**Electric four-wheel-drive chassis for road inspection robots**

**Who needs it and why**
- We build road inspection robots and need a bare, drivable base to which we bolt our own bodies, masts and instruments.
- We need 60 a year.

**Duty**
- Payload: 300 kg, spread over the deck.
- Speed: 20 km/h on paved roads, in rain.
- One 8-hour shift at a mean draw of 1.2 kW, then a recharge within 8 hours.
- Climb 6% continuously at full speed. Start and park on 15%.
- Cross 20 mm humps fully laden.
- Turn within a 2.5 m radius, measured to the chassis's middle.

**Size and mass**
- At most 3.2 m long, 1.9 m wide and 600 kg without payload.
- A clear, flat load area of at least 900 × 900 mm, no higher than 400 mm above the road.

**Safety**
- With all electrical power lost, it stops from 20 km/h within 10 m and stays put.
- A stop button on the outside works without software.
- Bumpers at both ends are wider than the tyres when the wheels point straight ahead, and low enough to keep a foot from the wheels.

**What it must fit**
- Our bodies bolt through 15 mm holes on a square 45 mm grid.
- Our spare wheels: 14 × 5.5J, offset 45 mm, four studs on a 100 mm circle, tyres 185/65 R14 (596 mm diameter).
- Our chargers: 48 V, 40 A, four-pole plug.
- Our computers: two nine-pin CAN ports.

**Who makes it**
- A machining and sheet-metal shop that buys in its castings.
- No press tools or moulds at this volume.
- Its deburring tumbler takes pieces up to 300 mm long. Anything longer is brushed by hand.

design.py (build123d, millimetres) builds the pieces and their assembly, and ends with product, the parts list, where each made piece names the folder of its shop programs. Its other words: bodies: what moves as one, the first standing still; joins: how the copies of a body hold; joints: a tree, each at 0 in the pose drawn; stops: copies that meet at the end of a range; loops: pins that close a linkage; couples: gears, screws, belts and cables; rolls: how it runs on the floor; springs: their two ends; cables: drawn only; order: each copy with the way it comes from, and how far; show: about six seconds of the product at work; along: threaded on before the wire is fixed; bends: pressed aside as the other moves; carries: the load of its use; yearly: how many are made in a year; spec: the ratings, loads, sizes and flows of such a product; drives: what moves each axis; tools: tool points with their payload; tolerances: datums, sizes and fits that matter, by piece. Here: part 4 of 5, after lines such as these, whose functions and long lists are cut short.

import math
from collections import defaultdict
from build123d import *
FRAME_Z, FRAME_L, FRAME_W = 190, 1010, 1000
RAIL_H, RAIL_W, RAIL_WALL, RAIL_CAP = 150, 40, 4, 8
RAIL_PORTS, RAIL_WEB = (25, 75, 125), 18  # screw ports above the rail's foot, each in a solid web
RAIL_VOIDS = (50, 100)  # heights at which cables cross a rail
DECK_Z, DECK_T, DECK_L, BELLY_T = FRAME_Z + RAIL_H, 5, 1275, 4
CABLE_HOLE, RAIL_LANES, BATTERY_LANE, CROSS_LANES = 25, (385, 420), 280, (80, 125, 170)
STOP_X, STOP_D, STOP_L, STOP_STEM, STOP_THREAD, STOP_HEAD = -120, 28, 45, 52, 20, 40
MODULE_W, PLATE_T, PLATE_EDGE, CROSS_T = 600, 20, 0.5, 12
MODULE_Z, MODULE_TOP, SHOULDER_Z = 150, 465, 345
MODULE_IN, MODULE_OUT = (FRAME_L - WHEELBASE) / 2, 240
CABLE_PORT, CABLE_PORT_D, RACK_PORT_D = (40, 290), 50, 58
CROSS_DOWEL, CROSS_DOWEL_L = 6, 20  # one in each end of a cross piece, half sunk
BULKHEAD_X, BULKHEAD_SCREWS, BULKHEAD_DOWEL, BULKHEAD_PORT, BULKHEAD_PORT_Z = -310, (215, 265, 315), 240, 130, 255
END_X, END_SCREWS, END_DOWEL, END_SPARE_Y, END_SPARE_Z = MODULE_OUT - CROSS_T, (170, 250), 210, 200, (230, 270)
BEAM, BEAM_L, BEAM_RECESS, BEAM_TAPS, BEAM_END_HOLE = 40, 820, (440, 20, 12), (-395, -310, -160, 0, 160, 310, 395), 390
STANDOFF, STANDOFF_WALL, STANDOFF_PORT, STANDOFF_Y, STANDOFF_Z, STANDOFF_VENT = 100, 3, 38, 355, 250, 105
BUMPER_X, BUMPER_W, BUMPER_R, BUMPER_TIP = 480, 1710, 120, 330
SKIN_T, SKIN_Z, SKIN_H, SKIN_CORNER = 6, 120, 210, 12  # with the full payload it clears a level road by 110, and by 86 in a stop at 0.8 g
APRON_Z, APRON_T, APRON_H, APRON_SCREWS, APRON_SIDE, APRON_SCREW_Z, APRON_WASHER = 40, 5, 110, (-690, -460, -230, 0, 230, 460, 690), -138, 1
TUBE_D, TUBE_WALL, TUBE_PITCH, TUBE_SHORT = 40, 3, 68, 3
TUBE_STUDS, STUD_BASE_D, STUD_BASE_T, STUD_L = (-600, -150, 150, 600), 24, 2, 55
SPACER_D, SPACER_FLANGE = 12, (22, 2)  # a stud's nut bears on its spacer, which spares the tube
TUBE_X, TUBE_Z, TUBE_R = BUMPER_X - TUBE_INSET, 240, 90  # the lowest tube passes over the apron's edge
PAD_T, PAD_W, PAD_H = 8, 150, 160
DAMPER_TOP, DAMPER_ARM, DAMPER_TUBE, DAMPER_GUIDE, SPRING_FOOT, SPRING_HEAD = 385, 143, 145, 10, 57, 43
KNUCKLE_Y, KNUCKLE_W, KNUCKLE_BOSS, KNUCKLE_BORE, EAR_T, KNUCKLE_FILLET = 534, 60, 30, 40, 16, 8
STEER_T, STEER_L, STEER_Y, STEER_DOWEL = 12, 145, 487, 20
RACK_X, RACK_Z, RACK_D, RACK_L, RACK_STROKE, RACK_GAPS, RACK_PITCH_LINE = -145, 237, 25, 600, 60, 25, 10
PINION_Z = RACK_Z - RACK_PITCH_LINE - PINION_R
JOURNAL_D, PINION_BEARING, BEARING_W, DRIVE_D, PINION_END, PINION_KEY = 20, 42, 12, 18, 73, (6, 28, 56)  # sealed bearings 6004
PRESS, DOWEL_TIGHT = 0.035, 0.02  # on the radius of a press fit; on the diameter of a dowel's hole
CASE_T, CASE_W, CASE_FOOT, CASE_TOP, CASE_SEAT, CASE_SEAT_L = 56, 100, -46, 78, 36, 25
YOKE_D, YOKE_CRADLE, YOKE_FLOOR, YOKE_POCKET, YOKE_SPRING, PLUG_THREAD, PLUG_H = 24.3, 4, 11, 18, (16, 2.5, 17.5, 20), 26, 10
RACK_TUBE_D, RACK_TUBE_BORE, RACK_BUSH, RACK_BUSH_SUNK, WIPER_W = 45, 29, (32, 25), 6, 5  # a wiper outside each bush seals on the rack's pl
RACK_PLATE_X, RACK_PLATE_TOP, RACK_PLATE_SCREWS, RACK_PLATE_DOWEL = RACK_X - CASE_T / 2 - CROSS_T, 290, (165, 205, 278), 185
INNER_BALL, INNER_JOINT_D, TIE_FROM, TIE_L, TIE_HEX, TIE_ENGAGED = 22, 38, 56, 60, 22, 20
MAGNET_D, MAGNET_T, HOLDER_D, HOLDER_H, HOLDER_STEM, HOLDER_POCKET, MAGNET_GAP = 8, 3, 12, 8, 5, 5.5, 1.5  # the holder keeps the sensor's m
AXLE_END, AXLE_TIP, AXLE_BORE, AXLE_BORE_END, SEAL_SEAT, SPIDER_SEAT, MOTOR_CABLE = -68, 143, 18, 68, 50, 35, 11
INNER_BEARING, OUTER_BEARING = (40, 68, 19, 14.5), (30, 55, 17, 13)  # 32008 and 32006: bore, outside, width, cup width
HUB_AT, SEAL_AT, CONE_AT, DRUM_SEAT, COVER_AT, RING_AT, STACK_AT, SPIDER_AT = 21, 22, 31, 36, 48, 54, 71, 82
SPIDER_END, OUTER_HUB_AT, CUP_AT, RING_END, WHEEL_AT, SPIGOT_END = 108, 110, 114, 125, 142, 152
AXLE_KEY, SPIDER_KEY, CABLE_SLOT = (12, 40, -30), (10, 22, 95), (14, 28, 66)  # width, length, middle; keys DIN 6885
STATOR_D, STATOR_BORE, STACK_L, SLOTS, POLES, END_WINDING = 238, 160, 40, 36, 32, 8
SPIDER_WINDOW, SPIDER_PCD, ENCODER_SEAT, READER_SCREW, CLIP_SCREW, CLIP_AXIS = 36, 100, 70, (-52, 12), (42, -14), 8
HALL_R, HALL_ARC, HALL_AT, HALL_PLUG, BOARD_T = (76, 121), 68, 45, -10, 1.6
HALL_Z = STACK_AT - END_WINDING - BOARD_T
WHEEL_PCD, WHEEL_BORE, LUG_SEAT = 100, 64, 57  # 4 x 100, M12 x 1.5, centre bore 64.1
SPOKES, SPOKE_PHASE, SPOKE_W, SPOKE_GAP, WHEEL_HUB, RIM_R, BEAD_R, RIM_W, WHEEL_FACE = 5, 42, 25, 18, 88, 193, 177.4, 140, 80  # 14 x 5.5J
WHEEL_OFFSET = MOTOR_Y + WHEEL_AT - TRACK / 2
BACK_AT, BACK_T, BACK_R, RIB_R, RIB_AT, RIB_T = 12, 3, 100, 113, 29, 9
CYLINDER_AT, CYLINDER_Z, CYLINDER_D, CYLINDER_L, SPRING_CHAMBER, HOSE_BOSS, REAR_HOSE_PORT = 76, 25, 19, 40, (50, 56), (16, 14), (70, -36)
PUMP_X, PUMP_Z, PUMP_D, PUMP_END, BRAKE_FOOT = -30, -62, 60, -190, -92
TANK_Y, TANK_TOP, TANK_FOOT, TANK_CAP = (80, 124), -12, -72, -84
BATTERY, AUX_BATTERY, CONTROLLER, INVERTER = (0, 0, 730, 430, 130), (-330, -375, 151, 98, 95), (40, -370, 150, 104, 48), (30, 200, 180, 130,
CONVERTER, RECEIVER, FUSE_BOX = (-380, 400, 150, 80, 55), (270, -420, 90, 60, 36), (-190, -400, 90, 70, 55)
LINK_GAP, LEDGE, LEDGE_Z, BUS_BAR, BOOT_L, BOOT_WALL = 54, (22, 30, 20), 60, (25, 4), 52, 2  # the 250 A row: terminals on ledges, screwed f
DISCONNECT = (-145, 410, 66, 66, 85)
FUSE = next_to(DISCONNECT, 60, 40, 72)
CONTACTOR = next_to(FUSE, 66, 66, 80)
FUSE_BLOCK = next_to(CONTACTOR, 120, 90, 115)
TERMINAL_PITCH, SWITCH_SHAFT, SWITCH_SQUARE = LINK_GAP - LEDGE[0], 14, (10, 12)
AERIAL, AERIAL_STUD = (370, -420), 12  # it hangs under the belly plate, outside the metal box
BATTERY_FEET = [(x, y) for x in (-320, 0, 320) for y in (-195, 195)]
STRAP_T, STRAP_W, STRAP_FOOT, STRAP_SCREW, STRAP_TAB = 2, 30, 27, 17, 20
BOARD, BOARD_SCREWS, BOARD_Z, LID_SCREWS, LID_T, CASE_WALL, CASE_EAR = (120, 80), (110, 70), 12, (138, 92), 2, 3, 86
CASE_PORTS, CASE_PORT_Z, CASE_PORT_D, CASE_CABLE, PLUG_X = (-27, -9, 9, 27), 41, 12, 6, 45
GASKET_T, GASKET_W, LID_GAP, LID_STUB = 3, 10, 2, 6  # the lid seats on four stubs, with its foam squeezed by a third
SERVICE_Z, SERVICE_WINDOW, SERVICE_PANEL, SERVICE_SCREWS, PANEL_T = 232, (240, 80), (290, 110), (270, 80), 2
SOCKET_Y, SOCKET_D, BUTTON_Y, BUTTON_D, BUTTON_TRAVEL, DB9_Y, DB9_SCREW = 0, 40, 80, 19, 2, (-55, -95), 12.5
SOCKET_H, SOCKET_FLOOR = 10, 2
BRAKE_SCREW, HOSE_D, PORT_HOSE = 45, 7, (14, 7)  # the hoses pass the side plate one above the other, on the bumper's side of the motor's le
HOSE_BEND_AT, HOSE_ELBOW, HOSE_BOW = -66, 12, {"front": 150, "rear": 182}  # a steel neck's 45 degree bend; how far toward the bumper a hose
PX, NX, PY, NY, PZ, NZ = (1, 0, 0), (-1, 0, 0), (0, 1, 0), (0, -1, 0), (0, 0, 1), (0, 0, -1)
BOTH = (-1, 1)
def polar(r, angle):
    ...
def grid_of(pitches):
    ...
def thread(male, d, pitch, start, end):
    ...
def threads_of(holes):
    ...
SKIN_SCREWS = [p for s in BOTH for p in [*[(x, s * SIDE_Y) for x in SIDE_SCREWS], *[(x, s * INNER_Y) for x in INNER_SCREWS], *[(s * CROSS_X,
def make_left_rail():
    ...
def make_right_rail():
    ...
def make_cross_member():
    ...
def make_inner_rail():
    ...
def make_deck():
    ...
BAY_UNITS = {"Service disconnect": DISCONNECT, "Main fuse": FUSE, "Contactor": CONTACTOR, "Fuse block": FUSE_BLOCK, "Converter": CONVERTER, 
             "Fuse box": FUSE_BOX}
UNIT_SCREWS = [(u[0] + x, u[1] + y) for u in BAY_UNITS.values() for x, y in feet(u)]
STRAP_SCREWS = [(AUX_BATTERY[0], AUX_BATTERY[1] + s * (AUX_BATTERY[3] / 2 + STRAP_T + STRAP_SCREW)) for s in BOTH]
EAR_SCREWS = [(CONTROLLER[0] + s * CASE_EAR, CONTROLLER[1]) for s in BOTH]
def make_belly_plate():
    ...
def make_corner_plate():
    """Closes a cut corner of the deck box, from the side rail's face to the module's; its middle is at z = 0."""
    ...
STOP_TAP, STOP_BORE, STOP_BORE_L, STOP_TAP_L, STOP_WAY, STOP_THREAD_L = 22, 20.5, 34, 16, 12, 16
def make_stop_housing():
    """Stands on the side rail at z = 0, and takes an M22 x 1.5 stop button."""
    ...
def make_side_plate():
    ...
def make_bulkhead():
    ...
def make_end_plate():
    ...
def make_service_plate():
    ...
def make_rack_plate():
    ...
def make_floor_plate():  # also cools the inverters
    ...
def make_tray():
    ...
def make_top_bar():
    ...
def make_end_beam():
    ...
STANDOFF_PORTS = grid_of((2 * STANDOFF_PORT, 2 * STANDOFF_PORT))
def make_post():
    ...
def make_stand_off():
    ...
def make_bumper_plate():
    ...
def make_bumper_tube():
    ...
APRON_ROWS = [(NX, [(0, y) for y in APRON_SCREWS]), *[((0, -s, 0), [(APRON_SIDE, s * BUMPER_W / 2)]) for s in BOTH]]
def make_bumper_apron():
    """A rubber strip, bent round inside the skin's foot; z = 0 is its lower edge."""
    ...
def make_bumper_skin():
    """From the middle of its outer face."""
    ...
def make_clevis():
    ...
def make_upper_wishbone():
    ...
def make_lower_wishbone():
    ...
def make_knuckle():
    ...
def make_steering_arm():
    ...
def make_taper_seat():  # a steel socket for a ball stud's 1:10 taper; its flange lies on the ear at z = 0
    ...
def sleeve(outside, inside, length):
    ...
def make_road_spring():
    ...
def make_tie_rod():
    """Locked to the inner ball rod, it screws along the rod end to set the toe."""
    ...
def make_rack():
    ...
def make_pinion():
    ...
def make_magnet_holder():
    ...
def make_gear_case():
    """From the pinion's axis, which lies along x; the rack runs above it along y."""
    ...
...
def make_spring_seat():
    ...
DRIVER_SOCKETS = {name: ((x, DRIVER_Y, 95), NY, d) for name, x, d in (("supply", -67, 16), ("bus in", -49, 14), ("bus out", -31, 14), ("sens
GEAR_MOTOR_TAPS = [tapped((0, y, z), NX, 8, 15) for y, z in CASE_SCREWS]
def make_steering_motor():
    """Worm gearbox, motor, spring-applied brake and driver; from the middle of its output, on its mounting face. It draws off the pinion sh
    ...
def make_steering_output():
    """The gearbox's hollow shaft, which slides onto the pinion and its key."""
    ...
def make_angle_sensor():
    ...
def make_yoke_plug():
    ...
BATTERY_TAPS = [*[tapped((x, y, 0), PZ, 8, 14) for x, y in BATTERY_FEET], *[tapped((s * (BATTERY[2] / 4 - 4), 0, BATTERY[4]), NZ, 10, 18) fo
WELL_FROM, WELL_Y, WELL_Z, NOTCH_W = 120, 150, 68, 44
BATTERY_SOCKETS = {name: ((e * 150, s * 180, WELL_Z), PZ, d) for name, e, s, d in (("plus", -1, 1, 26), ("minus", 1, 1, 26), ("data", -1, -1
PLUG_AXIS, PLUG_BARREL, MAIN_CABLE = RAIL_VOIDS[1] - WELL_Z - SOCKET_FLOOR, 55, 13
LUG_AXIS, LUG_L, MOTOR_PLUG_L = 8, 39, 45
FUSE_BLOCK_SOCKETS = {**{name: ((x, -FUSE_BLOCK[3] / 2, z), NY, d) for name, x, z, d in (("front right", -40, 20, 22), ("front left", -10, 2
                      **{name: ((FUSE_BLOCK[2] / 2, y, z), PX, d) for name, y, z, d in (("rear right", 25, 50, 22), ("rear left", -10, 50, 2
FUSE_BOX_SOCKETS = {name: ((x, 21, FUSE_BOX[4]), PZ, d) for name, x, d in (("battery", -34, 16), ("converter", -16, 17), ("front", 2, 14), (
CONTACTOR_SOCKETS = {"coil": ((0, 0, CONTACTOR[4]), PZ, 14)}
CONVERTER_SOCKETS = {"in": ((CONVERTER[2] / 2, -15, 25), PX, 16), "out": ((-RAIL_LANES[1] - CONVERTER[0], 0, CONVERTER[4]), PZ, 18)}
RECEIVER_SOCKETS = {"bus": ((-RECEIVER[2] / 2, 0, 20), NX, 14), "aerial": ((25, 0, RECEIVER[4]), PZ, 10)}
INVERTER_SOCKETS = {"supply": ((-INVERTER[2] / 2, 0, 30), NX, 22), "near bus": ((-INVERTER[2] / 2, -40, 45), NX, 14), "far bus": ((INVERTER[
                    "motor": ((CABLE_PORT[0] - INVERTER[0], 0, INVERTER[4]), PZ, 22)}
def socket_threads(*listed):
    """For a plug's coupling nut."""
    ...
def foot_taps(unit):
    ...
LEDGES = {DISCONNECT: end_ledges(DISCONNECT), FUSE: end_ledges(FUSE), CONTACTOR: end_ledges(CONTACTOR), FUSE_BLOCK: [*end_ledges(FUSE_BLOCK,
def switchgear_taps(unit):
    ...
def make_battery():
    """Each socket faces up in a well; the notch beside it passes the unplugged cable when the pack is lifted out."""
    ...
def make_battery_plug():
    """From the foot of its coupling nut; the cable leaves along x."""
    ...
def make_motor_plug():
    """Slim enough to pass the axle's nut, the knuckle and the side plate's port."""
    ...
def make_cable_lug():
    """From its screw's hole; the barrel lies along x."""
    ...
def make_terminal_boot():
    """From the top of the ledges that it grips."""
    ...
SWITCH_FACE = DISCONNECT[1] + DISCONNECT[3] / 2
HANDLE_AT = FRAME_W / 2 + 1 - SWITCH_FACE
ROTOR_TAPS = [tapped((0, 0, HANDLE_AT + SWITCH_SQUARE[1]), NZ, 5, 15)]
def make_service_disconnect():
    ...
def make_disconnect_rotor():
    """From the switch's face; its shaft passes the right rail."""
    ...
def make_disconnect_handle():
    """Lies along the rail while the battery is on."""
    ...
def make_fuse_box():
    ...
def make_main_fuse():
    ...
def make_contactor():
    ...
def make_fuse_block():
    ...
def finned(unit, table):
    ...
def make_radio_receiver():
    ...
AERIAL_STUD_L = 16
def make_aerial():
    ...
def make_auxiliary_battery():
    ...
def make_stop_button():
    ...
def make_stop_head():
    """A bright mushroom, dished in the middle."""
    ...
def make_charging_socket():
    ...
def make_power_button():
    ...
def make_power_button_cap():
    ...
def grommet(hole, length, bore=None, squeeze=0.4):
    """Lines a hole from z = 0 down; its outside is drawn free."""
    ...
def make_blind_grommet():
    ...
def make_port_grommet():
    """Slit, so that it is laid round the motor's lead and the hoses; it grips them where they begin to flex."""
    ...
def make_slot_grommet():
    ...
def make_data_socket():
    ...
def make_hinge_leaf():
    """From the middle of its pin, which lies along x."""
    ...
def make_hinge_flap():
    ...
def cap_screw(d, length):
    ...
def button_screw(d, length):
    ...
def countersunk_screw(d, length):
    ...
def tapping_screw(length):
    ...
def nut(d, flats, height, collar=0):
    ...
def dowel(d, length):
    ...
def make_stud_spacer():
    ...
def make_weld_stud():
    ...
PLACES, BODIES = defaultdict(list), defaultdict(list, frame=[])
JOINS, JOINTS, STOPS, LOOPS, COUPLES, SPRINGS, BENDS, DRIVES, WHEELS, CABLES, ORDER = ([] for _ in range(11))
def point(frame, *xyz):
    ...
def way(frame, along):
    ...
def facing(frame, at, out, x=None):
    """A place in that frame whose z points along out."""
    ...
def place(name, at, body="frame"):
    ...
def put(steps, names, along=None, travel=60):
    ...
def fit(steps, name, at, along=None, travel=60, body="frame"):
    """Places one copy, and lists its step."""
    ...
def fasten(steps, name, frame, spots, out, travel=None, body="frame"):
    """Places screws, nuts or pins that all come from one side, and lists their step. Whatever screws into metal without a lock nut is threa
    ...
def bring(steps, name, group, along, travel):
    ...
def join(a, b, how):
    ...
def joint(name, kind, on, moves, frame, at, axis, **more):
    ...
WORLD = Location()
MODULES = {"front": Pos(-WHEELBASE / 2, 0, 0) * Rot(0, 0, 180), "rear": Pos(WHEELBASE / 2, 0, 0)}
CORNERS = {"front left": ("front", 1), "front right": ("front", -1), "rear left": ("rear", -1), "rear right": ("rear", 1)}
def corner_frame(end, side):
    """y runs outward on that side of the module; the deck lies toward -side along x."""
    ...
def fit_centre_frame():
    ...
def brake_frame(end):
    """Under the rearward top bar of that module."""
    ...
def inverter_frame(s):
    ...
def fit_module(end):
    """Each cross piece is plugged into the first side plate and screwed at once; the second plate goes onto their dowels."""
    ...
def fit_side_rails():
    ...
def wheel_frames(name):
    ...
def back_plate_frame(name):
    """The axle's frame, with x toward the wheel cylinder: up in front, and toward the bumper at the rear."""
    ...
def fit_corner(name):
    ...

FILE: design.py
def fit_wheel(name):
    (w, spin), body = wheel_frames(name), f"{name} wheel"
    at = spin * Pos(0, 0, WHEEL_AT - WHEEL_OFFSET)
    rim, tyre = place("Wheel", at, body), place("Tyre", at, body)
    put(ORDER, [rim, tyre], way(w, PZ), 170)
    fasten(ORDER, "Wheel nut", at, [(x, y, LUG_SEAT) for x, y in WHEEL_BOLTS], PZ, 35, body)
    join(fit(ORDER, "Centre cap", at * Pos(0, 0, WHEEL_FACE), way(w, PZ), 18, body), rim, "snap")
    WHEELS.append([body, tyre])


def at_unit(unit, z=0):
    return Pos(unit[0], unit[1], FRAME_Z + z)


def fit_main_circuit(units):
    """Bus bars link the 250 A row, and the battery's cables end in lugs on its two outer ledges."""
    row = ["Service disconnect", "Main fuse", "Contactor", "Fuse block"]
    ledge = lambda name, k: facing(at_unit(BAY_UNITS[name]), LEDGES[BAY_UNITS[name]][k][0], PZ, LEDGES[BAY_UNITS[name]][k][1])
    for name, k in [*[(name, 0) for name in row], (row[-1], 1)]:
        at, linked = ledge(name, k), k == 0 and name != row[0]
        fit(ORDER, "Bus bar" if linked else "Cable lug", at * Pos((LINK_GAP if linked else LEDGE[0]) / 2, 0, 0), list(PZ), 100)
        fasten(ORDER, "Button screw M8x16", at, [(LEDGE[0] / 2 + n * TERMINAL_PITCH, 0, BUS_BAR[1]) for n in range(1 + linked)], PZ)
        join(fit(ORDER, "Terminal boot", at * Pos(LINK_GAP / 2, 0, 0), list(PZ), 100), units[name], "clamp")
    for pole in ("plus", "minus"):
        x, y, z = BATTERY_SOCKETS[pole][0]
        fit(ORDER, "Battery plug", facing(at_unit(BATTERY), (x, y, z + SOCKET_FLOOR), PZ, (x, 0, 0)), list(PZ), 80)


def fit_electrics():
    under = lambda spots: [(x, y, FRAME_Z - BELLY_T) for x, y in spots]
    fit(ORDER, "Belly plate", Pos(0, 0, FRAME_Z - BELLY_T), list(NZ), 60)
    fasten(ORDER, "Button screw M6x12", WORLD, under(SKIN_SCREWS), NZ)
    fit(ORDER, "Aerial", Pos(*AERIAL, FRAME_Z - BELLY_T), list(NZ), 20)
    fit(ORDER, "Aerial nut", Pos(*AERIAL, FRAME_Z), list(PZ), 20)
    units = {name: place(name, at_unit(unit)) for name, unit in {"Battery": BATTERY, "Auxiliary battery": AUX_BATTERY, **BAY_UNITS}.items()}
    shaft = facing(WORLD, (DISCONNECT[0], SWITCH_FACE, FRAME_Z + RAIL_VOIDS[0]), PY, PX)
    switch = [units["Service disconnect"], place("Disconnect rotor", shaft, "disconnect")]
    ORDER.append({"put": switch, "path": [[0, -60, 0], [0, 0, 160]]})
    put(ORDER, [copy for copy in units.values() if copy not in switch], list(PZ), 160)
    fit(ORDER, "Disconnect handle", shaft * Pos(0, 0, HANDLE_AT), list(PY), 20, "disconnect")
    fasten(ORDER, "Cap screw M5x16", shaft, [(0, 0, HANDLE_AT + SWITCH_SQUARE[1] + 3)], PZ, body="disconnect")
    joint("disconnect", "hinge", "frame", "disconnect", shaft, (0, 0, 0), PZ, range=[0, 90], holds_by=switch)
    fasten(ORDER, "Button screw M8x16", WORLD, under(BATTERY_FEET), NZ)
    fasten(ORDER, "Button screw M6x12", WORLD, under(UNIT_SCREWS), NZ)
    fit_main_circuit(units)
    fit(ORDER, "Battery strap", at_unit(AUX_BATTERY), list(PZ), 160)
    fit(steps := [], "Controller case", at_unit(CONTROLLER))
    fit(steps, "Controller board", at_unit(CONTROLLER, BOARD_Z), list(PZ), 40)
    fasten(steps, "Tapping screw 2.9x9.5", at_unit(CONTROLLER), [(x, y, BOARD_Z + BOARD_T) for x, y in grid_of(BOARD_SCREWS)], PZ)
    put(steps, [place("Slot grommet", facing(at_unit(CONTROLLER), (s * (CONTROLLER[2] - CASE_WALL) / 2, y, CASE_PORT_Z), PX, PY)) for s in BOTH for y in CASE_PORTS], list(PZ), 18)
    lid = fit(group := [], "Controller lid", at_unit(CONTROLLER, CONTROLLER[4] + LID_GAP))
    join(fit(group, "Controller gasket", at_unit(CONTROLLER, CONTROLLER[4] + LID_GAP - GASKET_T), list(NZ), 10), lid, "glue")
    bring(steps, "lid", group, list(PZ), 10)
    fasten(steps, "Tapping screw 2.9x9.5", at_unit(CONTROLLER), [(x, y, CONTROLLER[4] + LID_GAP + LID_T) for x, y in grid_of(LID_SCREWS)], PZ)
    bring(ORDER, "controller", steps, list(PZ), 160)
    fasten(ORDER, "Button screw M6x16", WORLD, under(STRAP_SCREWS + EAR_SCREWS), NZ)
    fasten(ORDER, "Lock nut M6", WORLD, [(x, y, FRAME_Z + z) for spots, z in ((STRAP_SCREWS, STRAP_T), (EAR_SCREWS, 4)) for x, y in spots], PZ, 12)
    fit(ORDER, "Deck", Pos(0, 0, DECK_Z), list(PZ), 150)
    fasten(ORDER, "Countersunk screw M6x12", WORLD, [(x, y, DECK_Z + DECK_T) for x, y in SKIN_SCREWS], PZ)


def fit_bumper(end):
    m, steps, plates = MODULES[end], [], []
    for s in BOTH:
        plates.append(fit(group := [], "Bumper plate", facing(m, (TUBE_X - TUBE_D / 2 - PAD_T, s * STANDOFF_Y, TUBE_Z), PX, PY)))
        join(fit(group, "Stand-off", m * Pos(MODULE_OUT + BEAM, s * STANDOFF_Y, STANDOFF_Z), way(m, NX), 20), plates[-1], "weld")  # TIG
        bring(steps, f"{end} stand-off {s + 2}", group, way(m, NX), 20)
        if s < 0:
            tubes = [place("Bumper tube", m * Pos(TUBE_X, 0, TUBE_Z + k * TUBE_PITCH)) for k in (-1, 0, 1)]
            put(steps, tubes, way(m, PX), 20)
    JOINS.extend([tube, plate, "weld"] for tube in tubes for plate in plates)  # TIG
    skin, spots = fit(group := [], "Bumper skin", m * Pos(BUMPER_X, 0, SKIN_Z + SKIN_H / 2)), [(y, TUBE_Z + s * TUBE_PITCH) for y in TUBE_STUDS for s in BOTH]
    for stud in fasten(group, "Weld stud", m, [(BUMPER_X - SKIN_T, y, z) for y, z in spots], NX, 10):
        join(stud, skin, "weld")  # TIG, round the base
    fit(group, "Bumper apron", m * Pos(BUMPER_X, 0, APRON_Z), list(NZ), 40)
    for (u, v, _), row in APRON_ROWS:
        inside = lambda depth: [(BUMPER_X + x + depth * u, y + depth * v, APRON_SCREW_Z) for x, y in row]
        fasten(group, "Countersunk screw M6x25", m, inside(0), (-u, -v, 0))
        fasten(group, "Apron washer", m, inside(SKIN_T + APRON_T), (u, v, 0), 16)
        fasten(group, "Lock nut M6", m, inside(SKIN_T + APRON_T + APRON_WASHER[2]), (u, v, 0), 14)
    bring(steps, f"{end} skin", group, way(m, PX), 160)
    fasten(steps, "Stud spacer", m, [(TUBE_X - TUBE_D / 2, y, z) for y, z in spots], NX, STUD_L)
    fasten(steps, "Lock nut M8", m, [(TUBE_X - TUBE_D / 2 - SPACER_FLANGE[1], y, z) for y, z in spots], NX, 14)
    bring(ORDER, f"{end} bumper", steps, way(m, PX), 60)
    fasten(ORDER, "Cap screw M8x60", m, [(MODULE_OUT, s * STANDOFF_Y + y, STANDOFF_Z + z) for s in BOTH for y, z in STANDOFF_PORTS], NX)


fit_centre_frame()
for end in MODULES:
    fit_module(end)
fit_side_rails()
for end in MODULES:
    fit_bumper(end)
for name in CORNERS:
    fit_corner(name)
fit_electrics()
for name in CORNERS:
    fit_wheel(name)

# ---------------------------------------------------------------- cables and hoses

RED, DARK, ORANGE = "red plastic", "black plastic", "orange plastic"
LOW, HIGH = (FRAME_Z + z for z in RAIL_VOIDS)
NEAR, FAR = RAIL_LANES
FUSE_BACK, DRIVER = FUSE_BLOCK[0] + FUSE_BLOCK[2] / 2, Pos(RACK_PLATE_X, 0, PINION_Z)


def run(frame, corners, d, body="frame"):
    """Points along a line through those corners, which are bent to three diameters' radius."""
    p = [Vector(point(frame, *c)) for c in corners]
    ways = [(b - a).normalized() for a, b in zip(p, p[1:])]
    spots = [(p[0], ways[0])]
    for a, b, c, u, v in zip(p, p[1:], p[2:], ways, ways[1:]):
        lead = min(max(3.2 * d * math.tan(math.radians(u.get_angle(v) / 2)), d), (b - a).length * (0.95 if a is p[0] else 0.49), (c - b).length * (0.95 if c is p[-1] else 0.49))
        spots += [(b - u * lead, u), (b + v * lead, v)]
    return [[body, [round(k, 1) for k in at], [round(k, 3) for k in along]] for at, along in [*spots, (p[-1], ways[-1])]]


def cable(d, finish, corners, frame=WORLD, body="frame", then=()):
    CABLES.append({"d": d, "finish": finish, "through": [*run(frame, corners, d, body), *then]})


def plugged(frame, socket, out):
    """A cable's first two corners: its plug in a socket."""
    at, along, _ = socket
    return [tuple(point(frame, *(Vector(at) + Vector(along) * k))) for k in (SOCKET_FLOOR, out)]


def within(end, corners):
    return [tuple(point(MODULES[end], *c)) for c in corners]


def to_service_point(s):
    """Under the rear steering gear, on one side of its case."""
    return within("rear", [(-430, s * CROSS_LANES[0], HIGH), (-330, s * 92, 232), (-260, s * 97, 180), (-130, s * 97, 180)])


def wire_power():
    """The 48 V cables."""
    branch = lambda name, out: plugged(at_unit(FUSE_BLOCK), FUSE_BLOCK_SOCKETS[name], out)
    x, y, _ = BATTERY_SOCKETS["minus"][0]
    pole = lambda e: [(e * (x + PLUG_BARREL - 20), y, HIGH), (e * BATTERY_LANE, y, HIGH)]
    lug, z = LEDGE[0] / 2 + LUG_L - 20, FRAME_Z + LEDGE_Z + LUG_AXIS
    cable(MAIN_CABLE, RED, [*pole(-1), (-BATTERY_LANE, 275, HIGH), (-BATTERY_LANE, DISCONNECT[1], z), (DISCONNECT[0] - DISCONNECT[2] / 2 - lug, DISCONNECT[1], z)])
    cable(MAIN_CABLE, DARK, [*pole(1), (BATTERY_LANE, FUSE_BLOCK[1] - FUSE_BLOCK[3] / 2 - lug, HIGH)])

    y = CROSS_LANES[1]
    ways = {"front right": [*branch("front right", 49), (-200, 316, 210), (-300, 335, 225), (-FAR, 335, LOW), (-FAR, y, LOW)],
            "front left": [*branch("front left", 79), (-200, 286, 210), (-300, 305, 225), (-NEAR, 305, LOW), (-NEAR, -y, LOW)],
            "rear right": [*branch("rear right", FAR - FUSE_BACK), (FAR, y, LOW)], "rear left": [*branch("rear left", NEAR - FUSE_BACK), (NEAR, -y, LOW)]}
    for name, (end, s) in CORNERS.items():
        last = plugged(inverter_frame(s), INVERTER_SOCKETS["supply"], 30)[::-1]
        cable(12, ORANGE, [*ways[name], *within(end, [(-430, s * y, LOW), (-350, s * y, 228), (-215, s * 170, 180), (-140, s * 170, 180), *last])])

    def to_driver(end, lane):
        return within(end, [(-430, lane, HIGH), (-340, 125, 300), *plugged(DRIVER, DRIVER_SOCKETS["supply"], 55)[::-1]])

    cable(8, ORANGE, [*branch("front steering", 75), (-100, 290, LOW), (-290, 292, 258), (-NEAR, 292, HIGH), (-NEAR, -CROSS_LANES[0], HIGH), *to_driver("front", CROSS_LANES[0])])
    cable(8, ORANGE, [*branch("rear steering", FAR - FUSE_BACK), (FAR, CROSS_LANES[2], HIGH), *to_driver("rear", CROSS_LANES[2])])
    cable(8, ORANGE, [*branch("converter", 45), (-190, 345, LOW), *plugged(at_unit(CONVERTER), CONVERTER_SOCKETS["in"], 55)[::-1]])
    cable(10, ORANGE, [*branch("charging", NEAR - FUSE_BACK), (NEAR, 290, HIGH + 4), (NEAR, 190, HIGH + 4), (NEAR, CROSS_LANES[0], HIGH), *to_service_point(1),
                       *within("rear", [(-10, 0, 180), (90, 0, 180), (150, 0, SERVICE_Z), (END_X - 30, 0, SERVICE_Z)])])


def wire_controls():
    """The 12 V and signal cables; the harness is spliced behind the service panel."""
    fused = lambda name, z: plugged(at_unit(FUSE_BOX), FUSE_BOX_SOCKETS[name], z - FRAME_Z - FUSE_BOX[4])
    cable(10, DARK, [*plugged(at_unit(CONVERTER), CONVERTER_SOCKETS["out"], HIGH - FRAME_Z - CONVERTER[4]), (-FAR, 205, HIGH), (-FAR, 150, 312), (-FAR, -165, 312), (-FAR, -210, HIGH),
                     (-FAR, -275, HIGH), (-FAR, fused("converter", 320)[1][1], 320), *fused("converter", 320)[::-1]])
    top = FRAME_Z + AUX_BATTERY[4] + 4
    for s, finish in ((-1, RED), (1, DARK)):
        post = AUX_BATTERY[0] + 67, AUX_BATTERY[1] + s * 30
        cable(4, finish, [(*post, top), (post[0] + 10, post[1], top), *[(x, y + 2.5 * s, z) for x, y, z in fused("battery", top)[::-1]]])

    def port(s, k, out):
        x, y, z = CONTROLLER[0] + s * PLUG_X, CONTROLLER[1] + CASE_PORTS[k], FRAME_Z + CASE_PORT_Z
        return [(x, y, FRAME_Z + BOARD_Z + 8), (x, y, z), (out, y, z)]

    lead = lambda corners: cable(CASE_CABLE, DARK, corners)
    stop_z = FRAME_Z + RAIL_PORTS[2]
    lead([*port(-1, 0, STOP_X), (STOP_X, -417, stop_z), (STOP_X, -FRAME_W / 2 - STOP_L + 28, stop_z)])
    lead([*port(-1, 1, -100), (-100, CONTROLLER[1] + CASE_PORTS[1], 285), *fused("controller", 285)[::-1]])
    well = plugged(at_unit(BATTERY), BATTERY_SOCKETS["data"], RAIL_VOIDS[1] - WELL_Z)[::-1]
    lead([*port(-1, 2, -75), (-140, -312, HIGH), (-BATTERY_LANE, -312, HIGH), (-BATTERY_LANE, well[0][1], HIGH), *well])
    lead([*port(1, 0, 150), *plugged(at_unit(RECEIVER), RECEIVER_SOCKETS["bus"], 35)[::-1]])
    cable(3, DARK, [*plugged(at_unit(RECEIVER), RECEIVER_SOCKETS["aerial"], 30), (*AERIAL, FRAME_Z + RECEIVER[4] + 30), (*AERIAL, FRAME_Z - BELLY_T + AERIAL_STUD_L)])
    lead([*port(1, 1, NEAR), (NEAR, -290, LOW), (NEAR, -205, LOW), (378, -160, 265), (378, 150, 265), (NEAR, 205, HIGH - 6), (NEAR, 300, HIGH - 6), (330, 300, 320), (150, 320, 320),
          *plugged(at_unit(CONTACTOR), CONTACTOR_SOCKETS["coil"], 50)[::-1]])
    lead([(-STOP_X, 365, 320), (-STOP_X, 417, stop_z), (-STOP_X, FRAME_W / 2 + STOP_L - 28, stop_z)])  # the right stop button's two cores leave the coil's cable here

    splice = (100, -60, 195)
    lead([*port(1, 2, 200), (NEAR, CONTROLLER[1] + CASE_PORTS[2], HIGH), (NEAR, -CROSS_LANES[0], HIGH), *to_service_point(-1), *within("rear", [(40, -60, 195), splice])])
    for y, back, via in ((BUTTON_Y, 28, [(135, -45, 190), (150, 40, 190)]), (SOCKET_Y - 12, 30, []), *[(y, 16, []) for y in DB9_Y]):
        cable(3, DARK, [splice, (115, -60, 195), *via, (175, y, SERVICE_Z), (END_X - back, y, SERVICE_Z)], MODULES["rear"])

    def to_brake_unit(end, k, socket):
        """Two cables side by side, from the left bay."""
        e, lane = (-1, NEAR) if end == "front" else (1, FAR)
        x, y, last = e * (lane + 4 * k), -CROSS_LANES[2] - 4 * k, plugged(brake_frame(end), BRAKE_SOCKETS[socket], 54 + 4 * k)[::-1]
        return [(x, -272, HIGH), (x, y, HIGH), (e * 520, y, HIGH), (e * 600, y + 16, HIGH), (e * 662, y + 16, 295), (e * 692, y + 16, 338), (e * (715 - 3 * k), y + 16, 338),
                (e * (785 - 3 * k), last[0][1], 338), (*last[0][:2], 338), *last]

    lead([*port(-1, 3, -60), (-110, -300, 231), (-290, -300, 235), (4 - NEAR, -310, 280), *to_brake_unit("front", -1, "bus in")])
    lead([*fused("front", 305), (fused("front", 305)[1][0], -335, 305), (-NEAR - 4, -335, 305), *to_brake_unit("front", 1, "supply")])
    lead([*port(1, 3, 230), (330, -343, 262), (FAR + 4, -343, 265), *to_brake_unit("rear", 1, "bus in")])
    lead([*fused("rear", 305), (-60, -320, 305), (FAR - 4, -320, 305), *to_brake_unit("rear", -1, "supply")])


def wire_module(end):
    """The bus goes on from the brake unit to the steering driver and to both inverters."""
    m = MODULES[end]
    driver, inverter = lambda name, out: plugged(DRIVER, DRIVER_SOCKETS[name], out), lambda s, name, out: plugged(inverter_frame(s), INVERTER_SOCKETS[name], out)
    first, last = plugged(m.inverse() * brake_frame(end), BRAKE_SOCKETS["bus out"], 40), driver("bus in", 80)[0]
    cable(CASE_CABLE, DARK, [*first, (*first[1][:2], last[2] + 30), (last[0], first[1][1], last[2]), last], m)
    cable(CASE_CABLE, DARK, [*driver("bus out", 48), (-110, 132, last[2]), *inverter(1, "near bus", 50)[::-1]], m)
    cable(CASE_CABLE, DARK, [*inverter(1, "far bus", 32), *inverter(-1, "far bus", 32)[::-1]], m)
    cable(4, DARK, [*driver("sensor", 24), (-150, 156, 300), (-150, 80, 280), (-110, 70, 275), (-110, 70, PINION_Z), (-80, 45, PINION_Z), (-80, 0, PINION_Z), (RACK_X + CASE_T / 2 + 17.5, 0, PINION_Z)], m)


def wire_corner(name):
    end, side = CORNERS[name]
    c, (w, _), plate, knuckle = corner_frame(end, side), wheel_frames(name), back_plate_frame(name), f"{name} knuckle"
    (x, z), out = CABLE_PORT, lambda points: [(side * x, y, z) for x, y, z in points]
    clip = SPIDER_AT - CLIP_AXIS
    lead = run(w, [(0, 0, AXLE_END - 2), (0, 0, clip), (52, 0, clip)], MOTOR_CABLE, knuckle)
    # The lead's loop arches over the road spring, and wears a woven sleeve where it brushes the coils on lock
    cable(MOTOR_CABLE, DARK, out([(x, INVERTER[1], MODULE_Z + INVERTER[4] + SOCKET_FLOOR + 25), (x, INVERTER[1], z), (x, 335, z), (73, 350, z + 70), (40, 405, z + 66)]), c, then=lead)
    cable(4, RED, [(52, 0, clip), (66, -3, 65), (STATOR_BORE / 2 + 8, -3, 65)], w, knuckle)
    plug = HALL_AT + HALL_PLUG
    cable(3, DARK, [(52, 3, clip), *[(*polar(r, plug), HALL_Z + BOARD_T + 1.6) for r in (HALL_R[0] - 12, HALL_R[0] + 1)]], w, knuckle)
    window = SPIDER_WINDOWS[2]
    cable(3, DARK, [(52, 3, clip + 2), (56, 26, clip + 2), (*window, clip + 2), (*window, 112), (-20, 52, 112), (READER_SCREW[0], READER_SCREW[1] + 5, 111)], w, knuckle)

    outward = 1 if point(c, 0, 1, 0)[1] > 0 else -1
    outlet = lambda y: point(c.inverse() * brake_frame(end), -50, sum(TANK_Y) / 2 + outward * y, BRAKE_FOOT)
    lane, (low, high) = x + PORT_HOSE[0], (z + s * PORT_HOSE[1] for s in BOTH)
    service, release = (low, high) if name == "rear left" else (high, low)  # as their ports lie on the back plate
    a, drop, boss = outlet(16), 316, BACK_AT - HOSE_BOSS[1]

    def hose(inside, level, u, v, foot):
        """Its steel neck stands at (u, v) on the back plate and bends toward the bumper, so that the loop bows away from the road spring."""
        du, dv = (0, side * HOSE_ELBOW) if end == "front" else (HOSE_ELBOW, 0)
        neck = [(u + du, v + dv, HOSE_BEND_AT - HOSE_ELBOW), (u, v, HOSE_BEND_AT), *foot]
        bow, height = HOSE_BOW[end], point(plate, *neck[0])[2]
        loop = [(lane, 245, level), (lane, 316, level), (bow, 400, (level + height) / 2), (bow - 62, 452, height)]
        cable(HOSE_D, "black rubber", [*inside, *out(loop)], c, then=run(plate, neck, HOSE_D, knuckle))

    inside = [a, (*a[:2], drop), *out([(lane, 195, service)])]
    if end == "front":
        hose(inside, service, CYLINDER_AT, side * 40, [(CYLINDER_AT, side * y, boss + 6) for y in (40, HOSE_BOSS[0] / 2)])
    else:
        hose(inside, service, *REAR_HOSE_PORT, [(*REAR_HOSE_PORT, boss)])
        a = outlet(5)  # the second hose holds the spring brake off
        hose([a, (a[0] + 12 * side, a[1], release), *out([(lane + 12, 195, release)])], release, CYLINDER_AT, 0, [(CYLINDER_AT, 0, BACK_AT - SPRING_CHAMBER[1])])


wire_power()
wire_controls()
for end in MODULES:
    wire_module(end)
for name in CORNERS:
    wire_corner(name)


def copies(name, shape):
    return [at * shape for at in PLACES[name]]


if __name__ == "__main__":
    assembly = Compound(children=[
        *copies("Left rail", make_left_rail()),  # Left rail
        *copies("Right rail", make_right_rail()),  # Right rail
        *copies("Cross member", make_cross_member()),  # Cross member
        *copies("Inner rail", make_inner_rail()),  # Inner rail
        *copies("Deck", make_deck()),  # Deck
        *copies("Belly plate", make_belly_plate()),  # Belly plate
        *copies("Corner plate", make_corner_plate()),  # Corner plate
        *copies("Stop housing", make_stop_housing()),  # Stop housing
        *copies("Side plate", make_side_plate()),  # Side plate
        *copies("Bulkhead", make_bulkhead()),  # Bulkhead
        *copies("End plate", make_end_plate()),  # End plate
        *copies("Service plate", make_service_plate()),  # Service plate
        *copies("Rack plate", make_rack_plate()),  # Rack plate
        *copies("Floor plate", make_floor_plate()),  # Floor plate
        *copies("Tray", make_tray()),  # Tray
        *copies("Top bar", make_top_bar()),  # Top bar
        *copies("End beam", make_end_beam()),  # End beam
        *copies("Post", make_post()),  # Post
        *copies("Stand-off", make_stand_off()),  # Stand-off
        *copies("Bumper plate", make_bumper_plate()),  # Bumper plate
        *copies("Bumper tube", make_bumper_tube()),  # Bumper tube

        *copies("Bumper skin", make_bumper_skin()),  # Bumper skin
        *copies("Clevis", make_clevis()),  # Clevis
        *copies("Upper wishbone", make_upper_wishbone()),  # Upper wishbone
        *copies("Lower wishbone", make_lower_wishbone()),  # Lower wishbone
        *copies("Knuckle", make_knuckle()),  # Knuckle
        *copies("Steering arm", make_steering_arm()),  # Steering arm
        *copies("Brake carrier", make_brake_carrier()),  # Brake carrier
        *copies("Road spring", make_road_spring()),  # Road spring
        *copies("Tie rod", make_tie_rod()),  # Tie rod
        *copies("Rack", make_rack()),  # Rack
        *copies("Pinion", make_pinion()),  # Pinion
        *copies("Gear case", make_gear_case()),  # Gear case
        *copies("Rack tube", make_rack_tube()),  # Rack tube
        *copies("Yoke", make_yoke()),  # Yoke
        *copies("Yoke spring", make_yoke_spring()),  # Yoke spring
        *copies("Bearing cap", make_bearing_cap()),  # Bearing cap
        *copies("Axle", make_axle()),  # Axle
        *copies("Spider", make_spider()),  # Spider
        *copies("Rotor ring", make_rotor_ring()),  # Rotor ring
        *copies("Inner cover", make_inner_cover()),  # Inner cover
        *copies("Outer cover", make_outer_cover()),  # Outer cover
        *copies("Hall board", make_hall_board()),  # Hall board
        *copies("Controller board", make_controller_board()),  # Controller board
        *copies("Controller case", make_controller_case()),  # Controller case
        *copies("Controller lid", make_controller_lid()),  # Controller lid
        *copies("Controller gasket", make_controller_gasket()),  # Controller gasket
        *copies("Battery strap", make_battery_strap()),  # Battery strap
        *copies("Service panel", make_service_panel()),  # Service panel
        *copies("Hatch", make_hatch()),  # Hatch
        *copies("Taper seat", make_taper_seat()),  # Taper seat
        *copies("Rack mount", make_rack_mount()),  # Rack mount
        *copies("Magnet holder", make_magnet_holder()),  # Magnet holder
        *copies("Bus bar", make_bus_bar()),  # Bus bar
        *copies("Wheel", make_wheel()),  # Wheel
        *copies("Tyre", make_tyre()),  # Tyre
        *copies("Centre cap", make_centre_cap()),  # Centre cap
        *copies("Wheel stud", make_wheel_stud()),  # Wheel stud
        *copies("Wheel nut", make_wheel_nut()),  # Wheel nut
        *copies("Brake drum", make_brake_drum()),  # Brake drum
        *copies("Front back plate", make_front_back_plate()),  # Front back plate
        *copies("Rear back plate", make_rear_back_plate()),  # Rear back plate
        *copies("Front brake shoes", make_brake_shoes()),  # Front brake shoes
        *copies("Rear brake shoes", make_brake_shoes()),  # Rear brake shoes
        *copies("Brake unit", make_brake_unit()),  # Brake unit
        *copies("Brake motor", make_brake_motor()),  # Brake motor
        *copies("Brake reservoir", make_brake_reservoir()),  # Brake reservoir
        *copies("Stator stack", make_stator_stack()),  # Stator stack
        *copies("Stator windings", make_stator_windings()),  # Stator windings
        *copies("Magnet ring", make_magnet_ring()),  # Magnet ring
        *copies("Inner bearing cup", bearing_cup(*INNER_BEARING)),  # Inner bearing cup
        *copies("Inner bearing cone", bearing_cone(*INNER_BEARING)),  # Inner bearing cone
        *copies("Outer bearing cup", bearing_cup(*OUTER_BEARING)),  # Outer bearing cup
        *copies("Outer bearing cone", bearing_cone(*OUTER_BEARING)),  # Outer bearing cone
        *copies("Shaft seal", make_shaft_seal()),  # Shaft seal
        *copies("Grease cap", make_grease_cap()),  # Grease cap
        *copies("Axle nut", lock_nut(*AXLE_NUT)),  # Axle nut
        *copies("Bearing nut", lock_nut(*BEARING_NUT)),  # Bearing nut
        *copies("Axle key", parallel_key(AXLE_KEY, 8)),  # Axle key
        *copies("Spider key", parallel_key(SPIDER_KEY, 8)),  # Spider key
        *copies("Pinion key", parallel_key(PINION_KEY, 6)),  # Pinion key
        *copies("Encoder ring", sleeve(ENCODER_SEAT + 12, ENCODER_SEAT, 5)),  # Encoder ring
        *copies("Encoder reader", make_encoder_reader()),  # Encoder reader
        *copies("Cable clip", make_cable_clip()),  # Cable clip
        *copies("Pivot bush", make_pivot_bush()),  # Pivot bush
        *copies("Pivot bush sleeve", make_pivot_sleeve()),  # Pivot bush sleeve
        *copies("Ball joint housing", make_ball_housing()),  # Ball joint housing
        *copies("Lower ball stud", ball_stud(EAR_T + STEER_T)),  # Lower ball stud
        *copies("Upper ball stud", ball_stud(EAR_T + STEER_T)),  # Upper ball stud
        *copies("Tie rod end", make_tie_rod_end()),  # Tie rod end
        *copies("Tie rod ball stud", ball_stud(STEER_T)),  # Tie rod ball stud
        *copies("Inner joint housing", make_inner_joint()),  # Inner joint housing
        *copies("Inner joint ball rod", make_inner_ball_rod()),  # Inner joint ball rod
        *copies("Damper body", make_damper_body()),  # Damper body
        *copies("Damper rod", make_damper_rod()),  # Damper rod
        *copies("Damper head", make_damper_head()),  # Damper head
        *copies("Bump stop", make_bump_stop()),  # Bump stop
        *copies("Spring seat", make_spring_seat()),  # Spring seat
        *copies("Steering motor", make_steering_motor()),  # Steering motor
        *copies("Steering motor output", make_steering_output()),  # Steering motor output
        *copies("Pinion bearing inner ring", sleeve(27, JOURNAL_D, BEARING_W)),  # Pinion bearing inner ring
        *copies("Pinion bearing outer ring", turned((13.55, 0), (PINION_BEARING / 2, 0, 0.3), (PINION_BEARING / 2, BEARING_W, 0.3), (13.55, BEARING_W))),  # Pinion bearing outer ring
        *copies("Rack bush", sleeve(RACK_BUSH[0] + 2 * PRESS, RACK_D, RACK_BUSH[1])),  # Rack bush
        *copies("Rack wiper", make_rack_wiper()),  # Rack wiper
        *copies("Yoke plug", make_yoke_plug()),  # Yoke plug
        *copies("Sensor magnet", turned((0, 0), (MAGNET_D / 2, 0), (MAGNET_D / 2, MAGNET_T), (0, MAGNET_T))),  # Sensor magnet
        *copies("Angle sensor", make_angle_sensor()),  # Angle sensor
        *copies("Battery", make_battery()),  # Battery
        *copies("Battery plug", make_battery_plug()),  # Battery plug
        *copies("Cable lug", make_cable_lug()),  # Cable lug
        *copies("Terminal boot", make_terminal_boot()),  # Terminal boot
        *copies("Service disconnect", make_service_disconnect()),  # Service disconnect
        *copies("Disconnect rotor", make_disconnect_rotor()),  # Disconnect rotor
        *copies("Disconnect handle", make_disconnect_handle()),  # Disconnect handle
        *copies("Fuse box", make_fuse_box()),  # Fuse box
        *copies("Main fuse", make_main_fuse()),  # Main fuse
        *copies("Contactor", make_contactor()),  # Contactor
        *copies("Fuse block", make_fuse_block()),  # Fuse block
        *copies("Converter", finned(CONVERTER, CONVERTER_SOCKETS)),  # Converter
        *copies("Inverter", finned(INVERTER, INVERTER_SOCKETS)),  # Inverter
        *copies("Motor plug", make_motor_plug()),  # Motor plug
        *copies("Radio receiver", make_radio_receiver()),  # Radio receiver
        *copies("Aerial", make_aerial()),  # Aerial
        *copies("Aerial nut", nut(AERIAL_STUD, 17, 4)),  # Aerial nut
        *copies("Auxiliary battery", make_auxiliary_battery()),  # Auxiliary battery
        *copies("Stop button", make_stop_button()),  # Stop button
        *copies("Stop button head", make_stop_head()),  # Stop button head
        *copies("Charging socket", make_charging_socket()),  # Charging socket
        *copies("Charging socket nut", lock_nut(SOCKET_D, 52, 7)),  # Charging socket nut
        *copies("Power button", make_power_button()),  # Power button
        *copies("Power button cap", make_power_button_cap()),  # Power button cap
        *copies("Cable grommet", grommet(CABLE_HOLE, RAIL_W)),  # Cable grommet
        *copies("Blind grommet", make_blind_grommet()),  # Blind grommet
        *copies("Port grommet", make_port_grommet()),  # Port grommet
        *copies("Bulkhead grommet", grommet(BULKHEAD_PORT, CROSS_T)),  # Bulkhead grommet
        *copies("Axle grommet", grommet(AXLE_BORE, 25, MOTOR_CABLE, 0.8)),  # Axle grommet
        *copies("Slot grommet", make_slot_grommet()),  # Slot grommet
        *copies("Stud spacer", make_stud_spacer()),  # Stud spacer
        *copies("Hardened dowel", dowel(10.012, 30)),  # Hardened dowel
        *copies("Power button nut", nut(BUTTON_D, 22, 3)),  # Power button nut
        *copies("Data socket", make_data_socket()),  # Data socket
        *copies("Hatch hinge leaf", make_hinge_leaf()),  # Hatch hinge leaf
        *copies("Hatch hinge flap", make_hinge_flap()),  # Hatch hinge flap
        *copies("Weld stud", make_weld_stud()),  # Weld stud
        *copies("Bumper apron", make_bumper_apron()),  # Bumper apron
        *copies("Apron washer", sleeve(*APRON_WASHER)),  # Apron washer
        *copies("Stud nut M12", make_stud_nut()),  # Stud nut M12
        *copies("Thin nut M14", nut(14, 21, 7)),  # Thin nut M14
        *copies("Thin nut M20", nut(20, 30, 10)),  # Thin nut M20
        *copies("Button screw M4x12", button_screw(4, 12)),  # Button screw M4x12
        *copies("Button screw M5x12", button_screw(5, 12)),  # Button screw M5x12
        *copies("Button screw M6x12", button_screw(6, 12)),  # Button screw M6x12
        *copies("Button screw M6x16", button_screw(6, 16)),  # Button screw M6x16
        *copies("Button screw M8x16", button_screw(8, 16)),  # Button screw M8x16
        *copies("Button screw M8x20", button_screw(8, 20)),  # Button screw M8x20
        *copies("Button screw M8x30", button_screw(8, 30)),  # Button screw M8x30
        *copies("Button screw M8x55", button_screw(8, 55)),  # Button screw M8x55
        *copies("Button screw M10x60", button_screw(10, 60)),  # Button screw M10x60
        *copies("Cap screw M3x6", cap_screw(3, 6)),  # Cap screw M3x6
        *copies("Cap screw M3x12", cap_screw(3, 12)),  # Cap screw M3x12
        *copies("Cap screw M5x16", cap_screw(5, 16)),  # Cap screw M5x16
        *copies("Cap screw M6x35", cap_screw(6, 35)),  # Cap screw M6x35
        *copies("Cap screw M8x60", cap_screw(8, 60)),  # Cap screw M8x60
        *copies("Cap screw M8x70", cap_screw(8, 70)),  # Cap screw M8x70
        *copies("Cap screw M8x80", cap_screw(8, 80)),  # Cap screw M8x80
        *copies("Cap screw M10x35", cap_screw(10, 35)),  # Cap screw M10x35
        *copies("Cap screw M10x60", cap_screw(10, 60)),  # Cap screw M10x60
        *copies("Cap screw M12x75", cap_screw(12, 75)),  # Cap screw M12x75
        *copies("Countersunk screw M5x16", countersunk_screw(5, 16)),  # Countersunk screw M5x16
        *copies("Countersunk screw M6x12", countersunk_screw(6, 12)),  # Countersunk screw M6x12
        *copies("Countersunk screw M6x25", countersunk_screw(6, 25)),  # Countersunk screw M6x25
        *copies("Dowel 6x20", dowel(CROSS_DOWEL, CROSS_DOWEL_L)),  # Dowel 6x20
        *copies("Dowel 8x60", dowel(8, 60)),  # Dowel 8x60
        *copies("Lock nut M4", nut(4, 7, 3.2, 1.8)),  # Lock nut M4
        *copies("Lock nut M6", nut(6, 10, 5.2, 1.8)),  # Lock nut M6
        *copies("Lock nut M8", nut(8, 13, 6.8, 2.4)),  # Lock nut M8
        *copies("Lock nut M12", nut(12, 18, 10.8, 3.6)),  # Lock nut M12
        *copies("Tapping screw 2.9x9.5", tapping_screw(9.5)),  # Tapping screw 2.9x9.5
    ])


def made(material, finish, **more):
    return dict(material=material, finish=finish, **more)


def bought(name, material, finish, grams, threads=None):
    return {"bought": name, "material": material, "finish": finish, "grams": grams, **({"threads": threads} if threads else {})}


def z_thread(male, d, start, end, pitch=1.5):
    return [thread(male, d, pitch, (0, 0, start), (0, 0, end))]


EXTRUDED, MACHINED, SHEET = "aluminium 6063-T6", "aluminium 6061-T6", "aluminium 5052-H32"
BRIGHT, BLACK, STEEL = "aluminium", "black paint", "steel"
WHEEL_SET, MOTOR_SET = "alloy wheel 14 x 5.5J ET45, 4 x 100, with tubeless tyre 185/65 R14", "frameless outer-rotor motor 238 x 40, 48 V, 1.3 kW, 200 rpm, 60 N m rated, 180 N m peak"
BALL_JOINT, TIE_END = "sealed press-in ball joint 36 mm, stud 14 mm, taper 1:10, M12x1.5", "sealed tie rod end M14x1.5, stud 14 mm, taper 1:10, M12x1.5"
INNER_JOINT, DAMPER = "sealed inner tie rod ball joint M14x1.5", "coil-over damper, 258 mm between eyes, 56 mm stroke"
GEAR_MOTOR = "brushless worm gear motor 48 V 500 W, 20:1, 64 N m, IP65, with spring-applied brake and CAN driver"
BRAKE_UNIT = "electric brake master cylinder unit 12 V 100 W, CAN, with a normally open release valve for spring brakes"
STOP_BUTTON, HINGE = "emergency stop button 22 mm with a 40 mm metal mushroom, 2 NC, twist release", "cranked torque hinge 60 x 55 for M4, 0.8 N m"
DRUM_BRAKES = {"Front": "hydraulic drum brake 180 x 25: back plate, wheel cylinder, shoes and return springs",
               "Rear": "hydraulic drum brake 180 x 25: back plate, wheel cylinder, shoes, return springs and spring-applied parking actuator, 280 N m"}
KEY_SWITCH = "battery disconnect switch 60 V 300 A, IP67, quarter turn with detents, extended shaft"
ENCODER, SOCKET, BUTTON = "magnetic encoder ring and reader 82, bore 70", "four-pole charging socket 60 V 40 A with pilot contacts, IP67, M40 panel mount", "latching push button 19 mm, 12 V, IP67"
FASTENERS = {"Cap screw": "ISO4762", "Button screw": "ISO7380", "Countersunk screw": "ISO10642", "Tapping screw": "TAPPING", "Lock nut": "ISO10511", "Dowel": "ISO2338"}

MADE = {
    "Left rail": made(EXTRUDED, BRIGHT),
    "Right rail": made(EXTRUDED, BRIGHT),
    "Cross member": made(EXTRUDED, BRIGHT),
    "Inner rail": made(EXTRUDED, BRIGHT),
    "Deck": made(SHEET, BRIGHT),
    "Belly plate": made(SHEET, BRIGHT),
    "Corner plate": made(SHEET, BRIGHT),
    "Stop housing": made(MACHINED, BRIGHT, threads=z_thread(True, STOP_THREAD, -STOP_STEM, STOP_THREAD_L - STOP_STEM)),
    "Side plate": made(MACHINED, BRIGHT),
    "Bulkhead": made(MACHINED, BRIGHT),
    "End plate": made(MACHINED, "dark grey paint"),
    "Service plate": made(MACHINED, "dark grey paint"),
    "Rack plate": made(MACHINED, BRIGHT),
    "Floor plate": made(SHEET, BRIGHT),
    "Tray": made(SHEET, BRIGHT),
    "Top bar": made(MACHINED, BRIGHT),
    "End beam": made(MACHINED, BRIGHT),
    "Post": made(MACHINED, BRIGHT),
    "Stand-off": made(EXTRUDED, BRIGHT),
    "Bumper plate": made(SHEET, BRIGHT),
    "Bumper tube": made("aluminium 6061-T4", BRIGHT),
    "Bumper skin": made(SHEET, "white paint"),
    "Clevis": made(MACHINED, BRIGHT),
    "Upper wishbone": made(MACHINED, BRIGHT),
    "Lower wishbone": made(MACHINED, BRIGHT),
    "Knuckle": made("aluminium 7075-T6", BLACK),
    "Steering arm": made("alloy steel 42CrMo4", BLACK),
    "Brake carrier": made(MACHINED, BRIGHT),
    "Road spring": made("spring steel", BLACK),
    "Tie rod": made("stainless steel 303", "stainless steel"),
    "Rack": made("alloy steel 42CrMo4", "chrome"),
    "Pinion": made("alloy steel 42CrMo4", STEEL),
    "Gear case": made(MACHINED, BRIGHT),
    "Rack tube": made(MACHINED, BRIGHT),
    "Yoke": made("phosphor bronze", "bronze"),
    "Yoke spring": made("spring steel", STEEL),
    "Bearing cap": made(SHEET, BRIGHT),
    "Axle": made("alloy steel 42CrMo4", STEEL),
    "Spider": made(MACHINED, BRIGHT),
    "Rotor ring": made("mild steel S235", BLACK),
    "Inner cover": made("aluminium A356", BLACK),  # the foundry tempers it to T6
    "Outer cover": made("aluminium A356", BRIGHT),  # the foundry tempers it to T6
    "Hall board": made("FR4", "green plastic"),
    "Controller board": made("FR4", "green plastic"),
    "Controller case": made("PA12", "black plastic"),
    "Controller lid": made(SHEET, BRIGHT),
    "Controller gasket": made("foam", "black rubber"),
    "Battery strap": made(SHEET, BRIGHT),
    "Service panel": made(SHEET, BRIGHT),
    "Hatch": made(SHEET, "dark grey paint"),
    "Taper seat": made("alloy steel 42CrMo4", "zinc steel"),
    "Rack mount": made(MACHINED, BRIGHT),
    "Magnet holder": made(MACHINED, BRIGHT),
    "Bus bar": made("copper", "tin"),
}
BOUGHT = {
    "Wheel": bought(WHEEL_SET, "aluminium A356", BRIGHT, 6300),
    "Tyre": bought(WHEEL_SET, "rubber", "black rubber", 7500),
    "Centre cap": bought("snap-in wheel centre cap 50 mm", "ABS", BRIGHT, 8),
    "Wheel stud": bought("wheel stud M12x1.5 x 48, knurl 12.8, head 25", "steel", "blackened steel", 59, z_thread(True, 12, 19, 48)),
    "Wheel nut": bought("wheel nut M12x1.5, 60 degree seat, 19 across flats", "steel", "chrome", 32, z_thread(False, 12, -5.2, 19)),
    "Brake drum": bought("brake drum 180 x 25, six holes, zinc-coated", "cast iron", "zinc steel", 2110),
    "Front back plate": bought(DRUM_BRAKES["Front"], "steel", BLACK, 1050),
    "Rear back plate": bought(DRUM_BRAKES["Rear"], "steel", BLACK, 1750),
    "Front brake shoes": bought(DRUM_BRAKES["Front"], "steel", "blackened steel", 460),
    "Rear brake shoes": bought(DRUM_BRAKES["Rear"], "steel", "blackened steel", 460),
    "Brake unit": bought(BRAKE_UNIT, "aluminium", BRIGHT, 1900, threads_of(BRAKE_UNIT_TAPS)),
    "Brake motor": bought(BRAKE_UNIT, "steel", BLACK, 2300),
    "Brake reservoir": bought(BRAKE_UNIT, "PP", "white plastic", 250),
    "Stator stack": bought(MOTOR_SET, "electrical steel", STEEL, 4500),
    "Stator windings": bought(MOTOR_SET, "copper", "copper", 2600),
    "Magnet ring": bought(MOTOR_SET, "neodymium magnets", "nickel", 650),
    "Inner bearing cup": bought("taper roller bearing 32008, 40 x 68 x 19", "bearing steel 100Cr6", STEEL, 89),
    "Inner bearing cone": bought("taper roller bearing 32008, 40 x 68 x 19", "bearing steel 100Cr6", STEEL, 181),
    "Outer bearing cup": bought("taper roller bearing 32006, 30 x 55 x 17", "bearing steel 100Cr6", STEEL, 58),
    "Outer bearing cone": bought("taper roller bearing 32006, 30 x 55 x 17", "bearing steel 100Cr6", STEEL, 112),
    "Shaft seal": bought("rotary shaft seal 50 x 72 x 8, type AS, nbr", "rubber", "black rubber", 37),
    "Grease cap": bought("rubber-covered end cap 55 x 8, nbr", "rubber", "black rubber", 25),
    "Axle nut": bought("self-locking shaft nut M35x1.5", "steel", "zinc steel", 95, z_thread(False, AXLE_NUT[0], 0, AXLE_NUT[2])),
    "Bearing nut": bought("self-locking shaft nut M25x1.5", "steel", "zinc steel", 42, z_thread(False, BEARING_NUT[0], 0, BEARING_NUT[2])),
    "Axle key": bought("parallel key DIN6885 A 12 x 8 x 40", "steel C45", STEEL, 28),
    "Spider key": bought("parallel key DIN6885 A 10 x 8 x 22", "steel C45", STEEL, 12),
    "Pinion key": bought("parallel key DIN6885 A 6 x 6 x 28", "steel C45", STEEL, 8),
    "Encoder ring": bought(ENCODER, "steel", "blackened steel", 55),
    "Encoder reader": bought(ENCODER, "PBT", "black plastic", 12),
    "Cable clip": bought("cushioned P-clip for an 11 mm cable, M5", "stainless steel and rubber", "black rubber", 6),
    "Pivot bush": bought("flanged plain bush 16 x 18 x 12, flange 24, plastic", "filled pa6 with solid lubricant", "dark grey plastic", 1.2),
    "Pivot bush sleeve": bought("hardened and ground inner ring 12 x 16 x 30, stainless", "stainless steel 420", "stainless steel", 20),
    "Ball joint housing": bought(BALL_JOINT, "steel", "zinc steel", 150),
    "Lower ball stud": bought(BALL_JOINT, "steel", STEEL, 135, stud_thread(EAR_T + STEER_T)),
    "Upper ball stud": bought(BALL_JOINT, "steel", STEEL, 135, stud_thread(EAR_T + STEER_T)),
    "Tie rod end": bought(TIE_END, "steel", "blackened steel", 180, [thread(True, 14, 1.5, (TIE_THREAD, 0, 0), (TIE_SHANK, 0, 0))]),
    "Tie rod ball stud": bought(TIE_END, "steel", STEEL, 125, stud_thread(STEER_T)),
    "Inner joint housing": bought(INNER_JOINT, "steel", "zinc steel", 160, z_thread(True, 14, -INNER_BALL - 18, -INNER_BALL)),
    "Inner joint ball rod": bought(INNER_JOINT, "steel", "zinc steel", 145, z_thread(True, 14, TIE_FROM - 15, TIE_FROM + TIE_ENGAGED)),
    "Damper body": bought(DAMPER, "steel", BLACK, 800, z_thread(True, DAMPER_D, SPRING_FOOT - 9, SPRING_FOOT + 40)),
    "Damper rod": bought(DAMPER, "steel", "chrome", 200, z_thread(True, 14, ROD_END - 22, ROD_END)),
    "Damper head": bought("coil-over top eye with spring cup, M14x1.5, bore 12", "aluminium", BLACK, 420, z_thread(False, 14, ROD_END - 22, ROD_END)),
    "Bump stop": bought("progressive bump stop 14 x 42 x 55, microcellular polyurethane foam", "foam", "#d9c58a plastic", 35),
    "Spring seat": bought("threaded spring seat M42x1.5 for a damper, with pinch screw", "aluminium", BLACK, 110, z_thread(False, DAMPER_D, -6, 10)),
    "Steering motor": bought(GEAR_MOTOR, "aluminium", BLACK, 5900, threads_of(GEAR_MOTOR_TAPS)),
    "Steering motor output": bought(GEAR_MOTOR, "steel", STEEL, 220),
    "Pinion bearing inner ring": {"bought": "BEARING 6004"},
    "Pinion bearing outer ring": {"bought": "BEARING 6004"},
    "Rack bush": bought("sintered bronze bush 25 x 32 x 25", "sintered bronze", "bronze", 52),
    "Rack wiper": bought("press-in rod wiper seal 25 x 32 x 5, nbr", "rubber", "black rubber", 3),
    "Yoke plug": bought("headless screw plug M26x1.5 with hexagon socket and locking patch", "steel", "zinc steel", 35, z_thread(True, PLUG_THREAD, 0, PLUG_H)),
    "Sensor magnet": bought("neodymium magnet 8 x 3, magnetised across its diameter", "neodymium magnets", "nickel", 1.1),
    "Angle sensor": bought("absolute multi-turn magnetic angle sensor 5 V, IP67", "PBT", "black plastic", 35),
    "Battery": bought("LiFePO4 battery pack 48 V 200 Ah, IP67, with protection BMS and thermistors", "steel", "dark grey paint", 88000,
                      [*threads_of(BATTERY_TAPS), *socket_threads(BATTERY_SOCKETS["plus"], BATTERY_SOCKETS["minus"])]),
    "Battery plug": bought("right-angle battery plug 250 A for 70 mm2, keyed, with coupling nut, IP67", "PA6", "orange plastic", 90, z_thread(False, BATTERY_SOCKETS["plus"][2], 0, SOCKET_H - SOCKET_FLOOR, 1)),
    "Cable lug": bought("crimp cable lug 70 mm2, M8", "copper", "tin", 35),
    "Terminal boot": bought("push-on insulating cover for a 30 mm terminal, epdm", "rubber", "red rubber", 13),
    "Service disconnect": bought(KEY_SWITCH, "PA6", "black plastic", 520, threads_of(switchgear_taps(DISCONNECT))),
    "Disconnect rotor": bought(KEY_SWITCH, "stainless steel", "stainless steel", 130, threads_of(ROTOR_TAPS)),
    "Disconnect handle": bought("wing handle 76 mm for a 10 mm square shaft", "PA6", "red plastic", 20),
    "Fuse box": bought("sealed fuse box 12 V with minus bar, blade fuses 30, 30, 15, 15 and 3 A", "PA6", "black plastic", 220, threads_of(foot_taps(FUSE_BOX))),
    "Main fuse": bought("fuse 58 V 250 A in a sealed holder", "PA6", "black plastic", 250, threads_of(switchgear_taps(FUSE))),
    "Contactor": bought("sealed contactor 48 V 300 A with precharge, coil 12 V", "PA6", "black plastic", 600, threads_of(switchgear_taps(CONTACTOR))),
    "Fuse block": bought("sealed fuse block 58 V 300 A, eight branches, with minus bar", "PA6", "grey plastic", 1400, threads_of(switchgear_taps(FUSE_BLOCK))),
    "Converter": bought("DC-DC converter 48 V to 13.8 V 400 W, IP67", "aluminium", BRIGHT, 1200, threads_of(foot_taps(CONVERTER))),
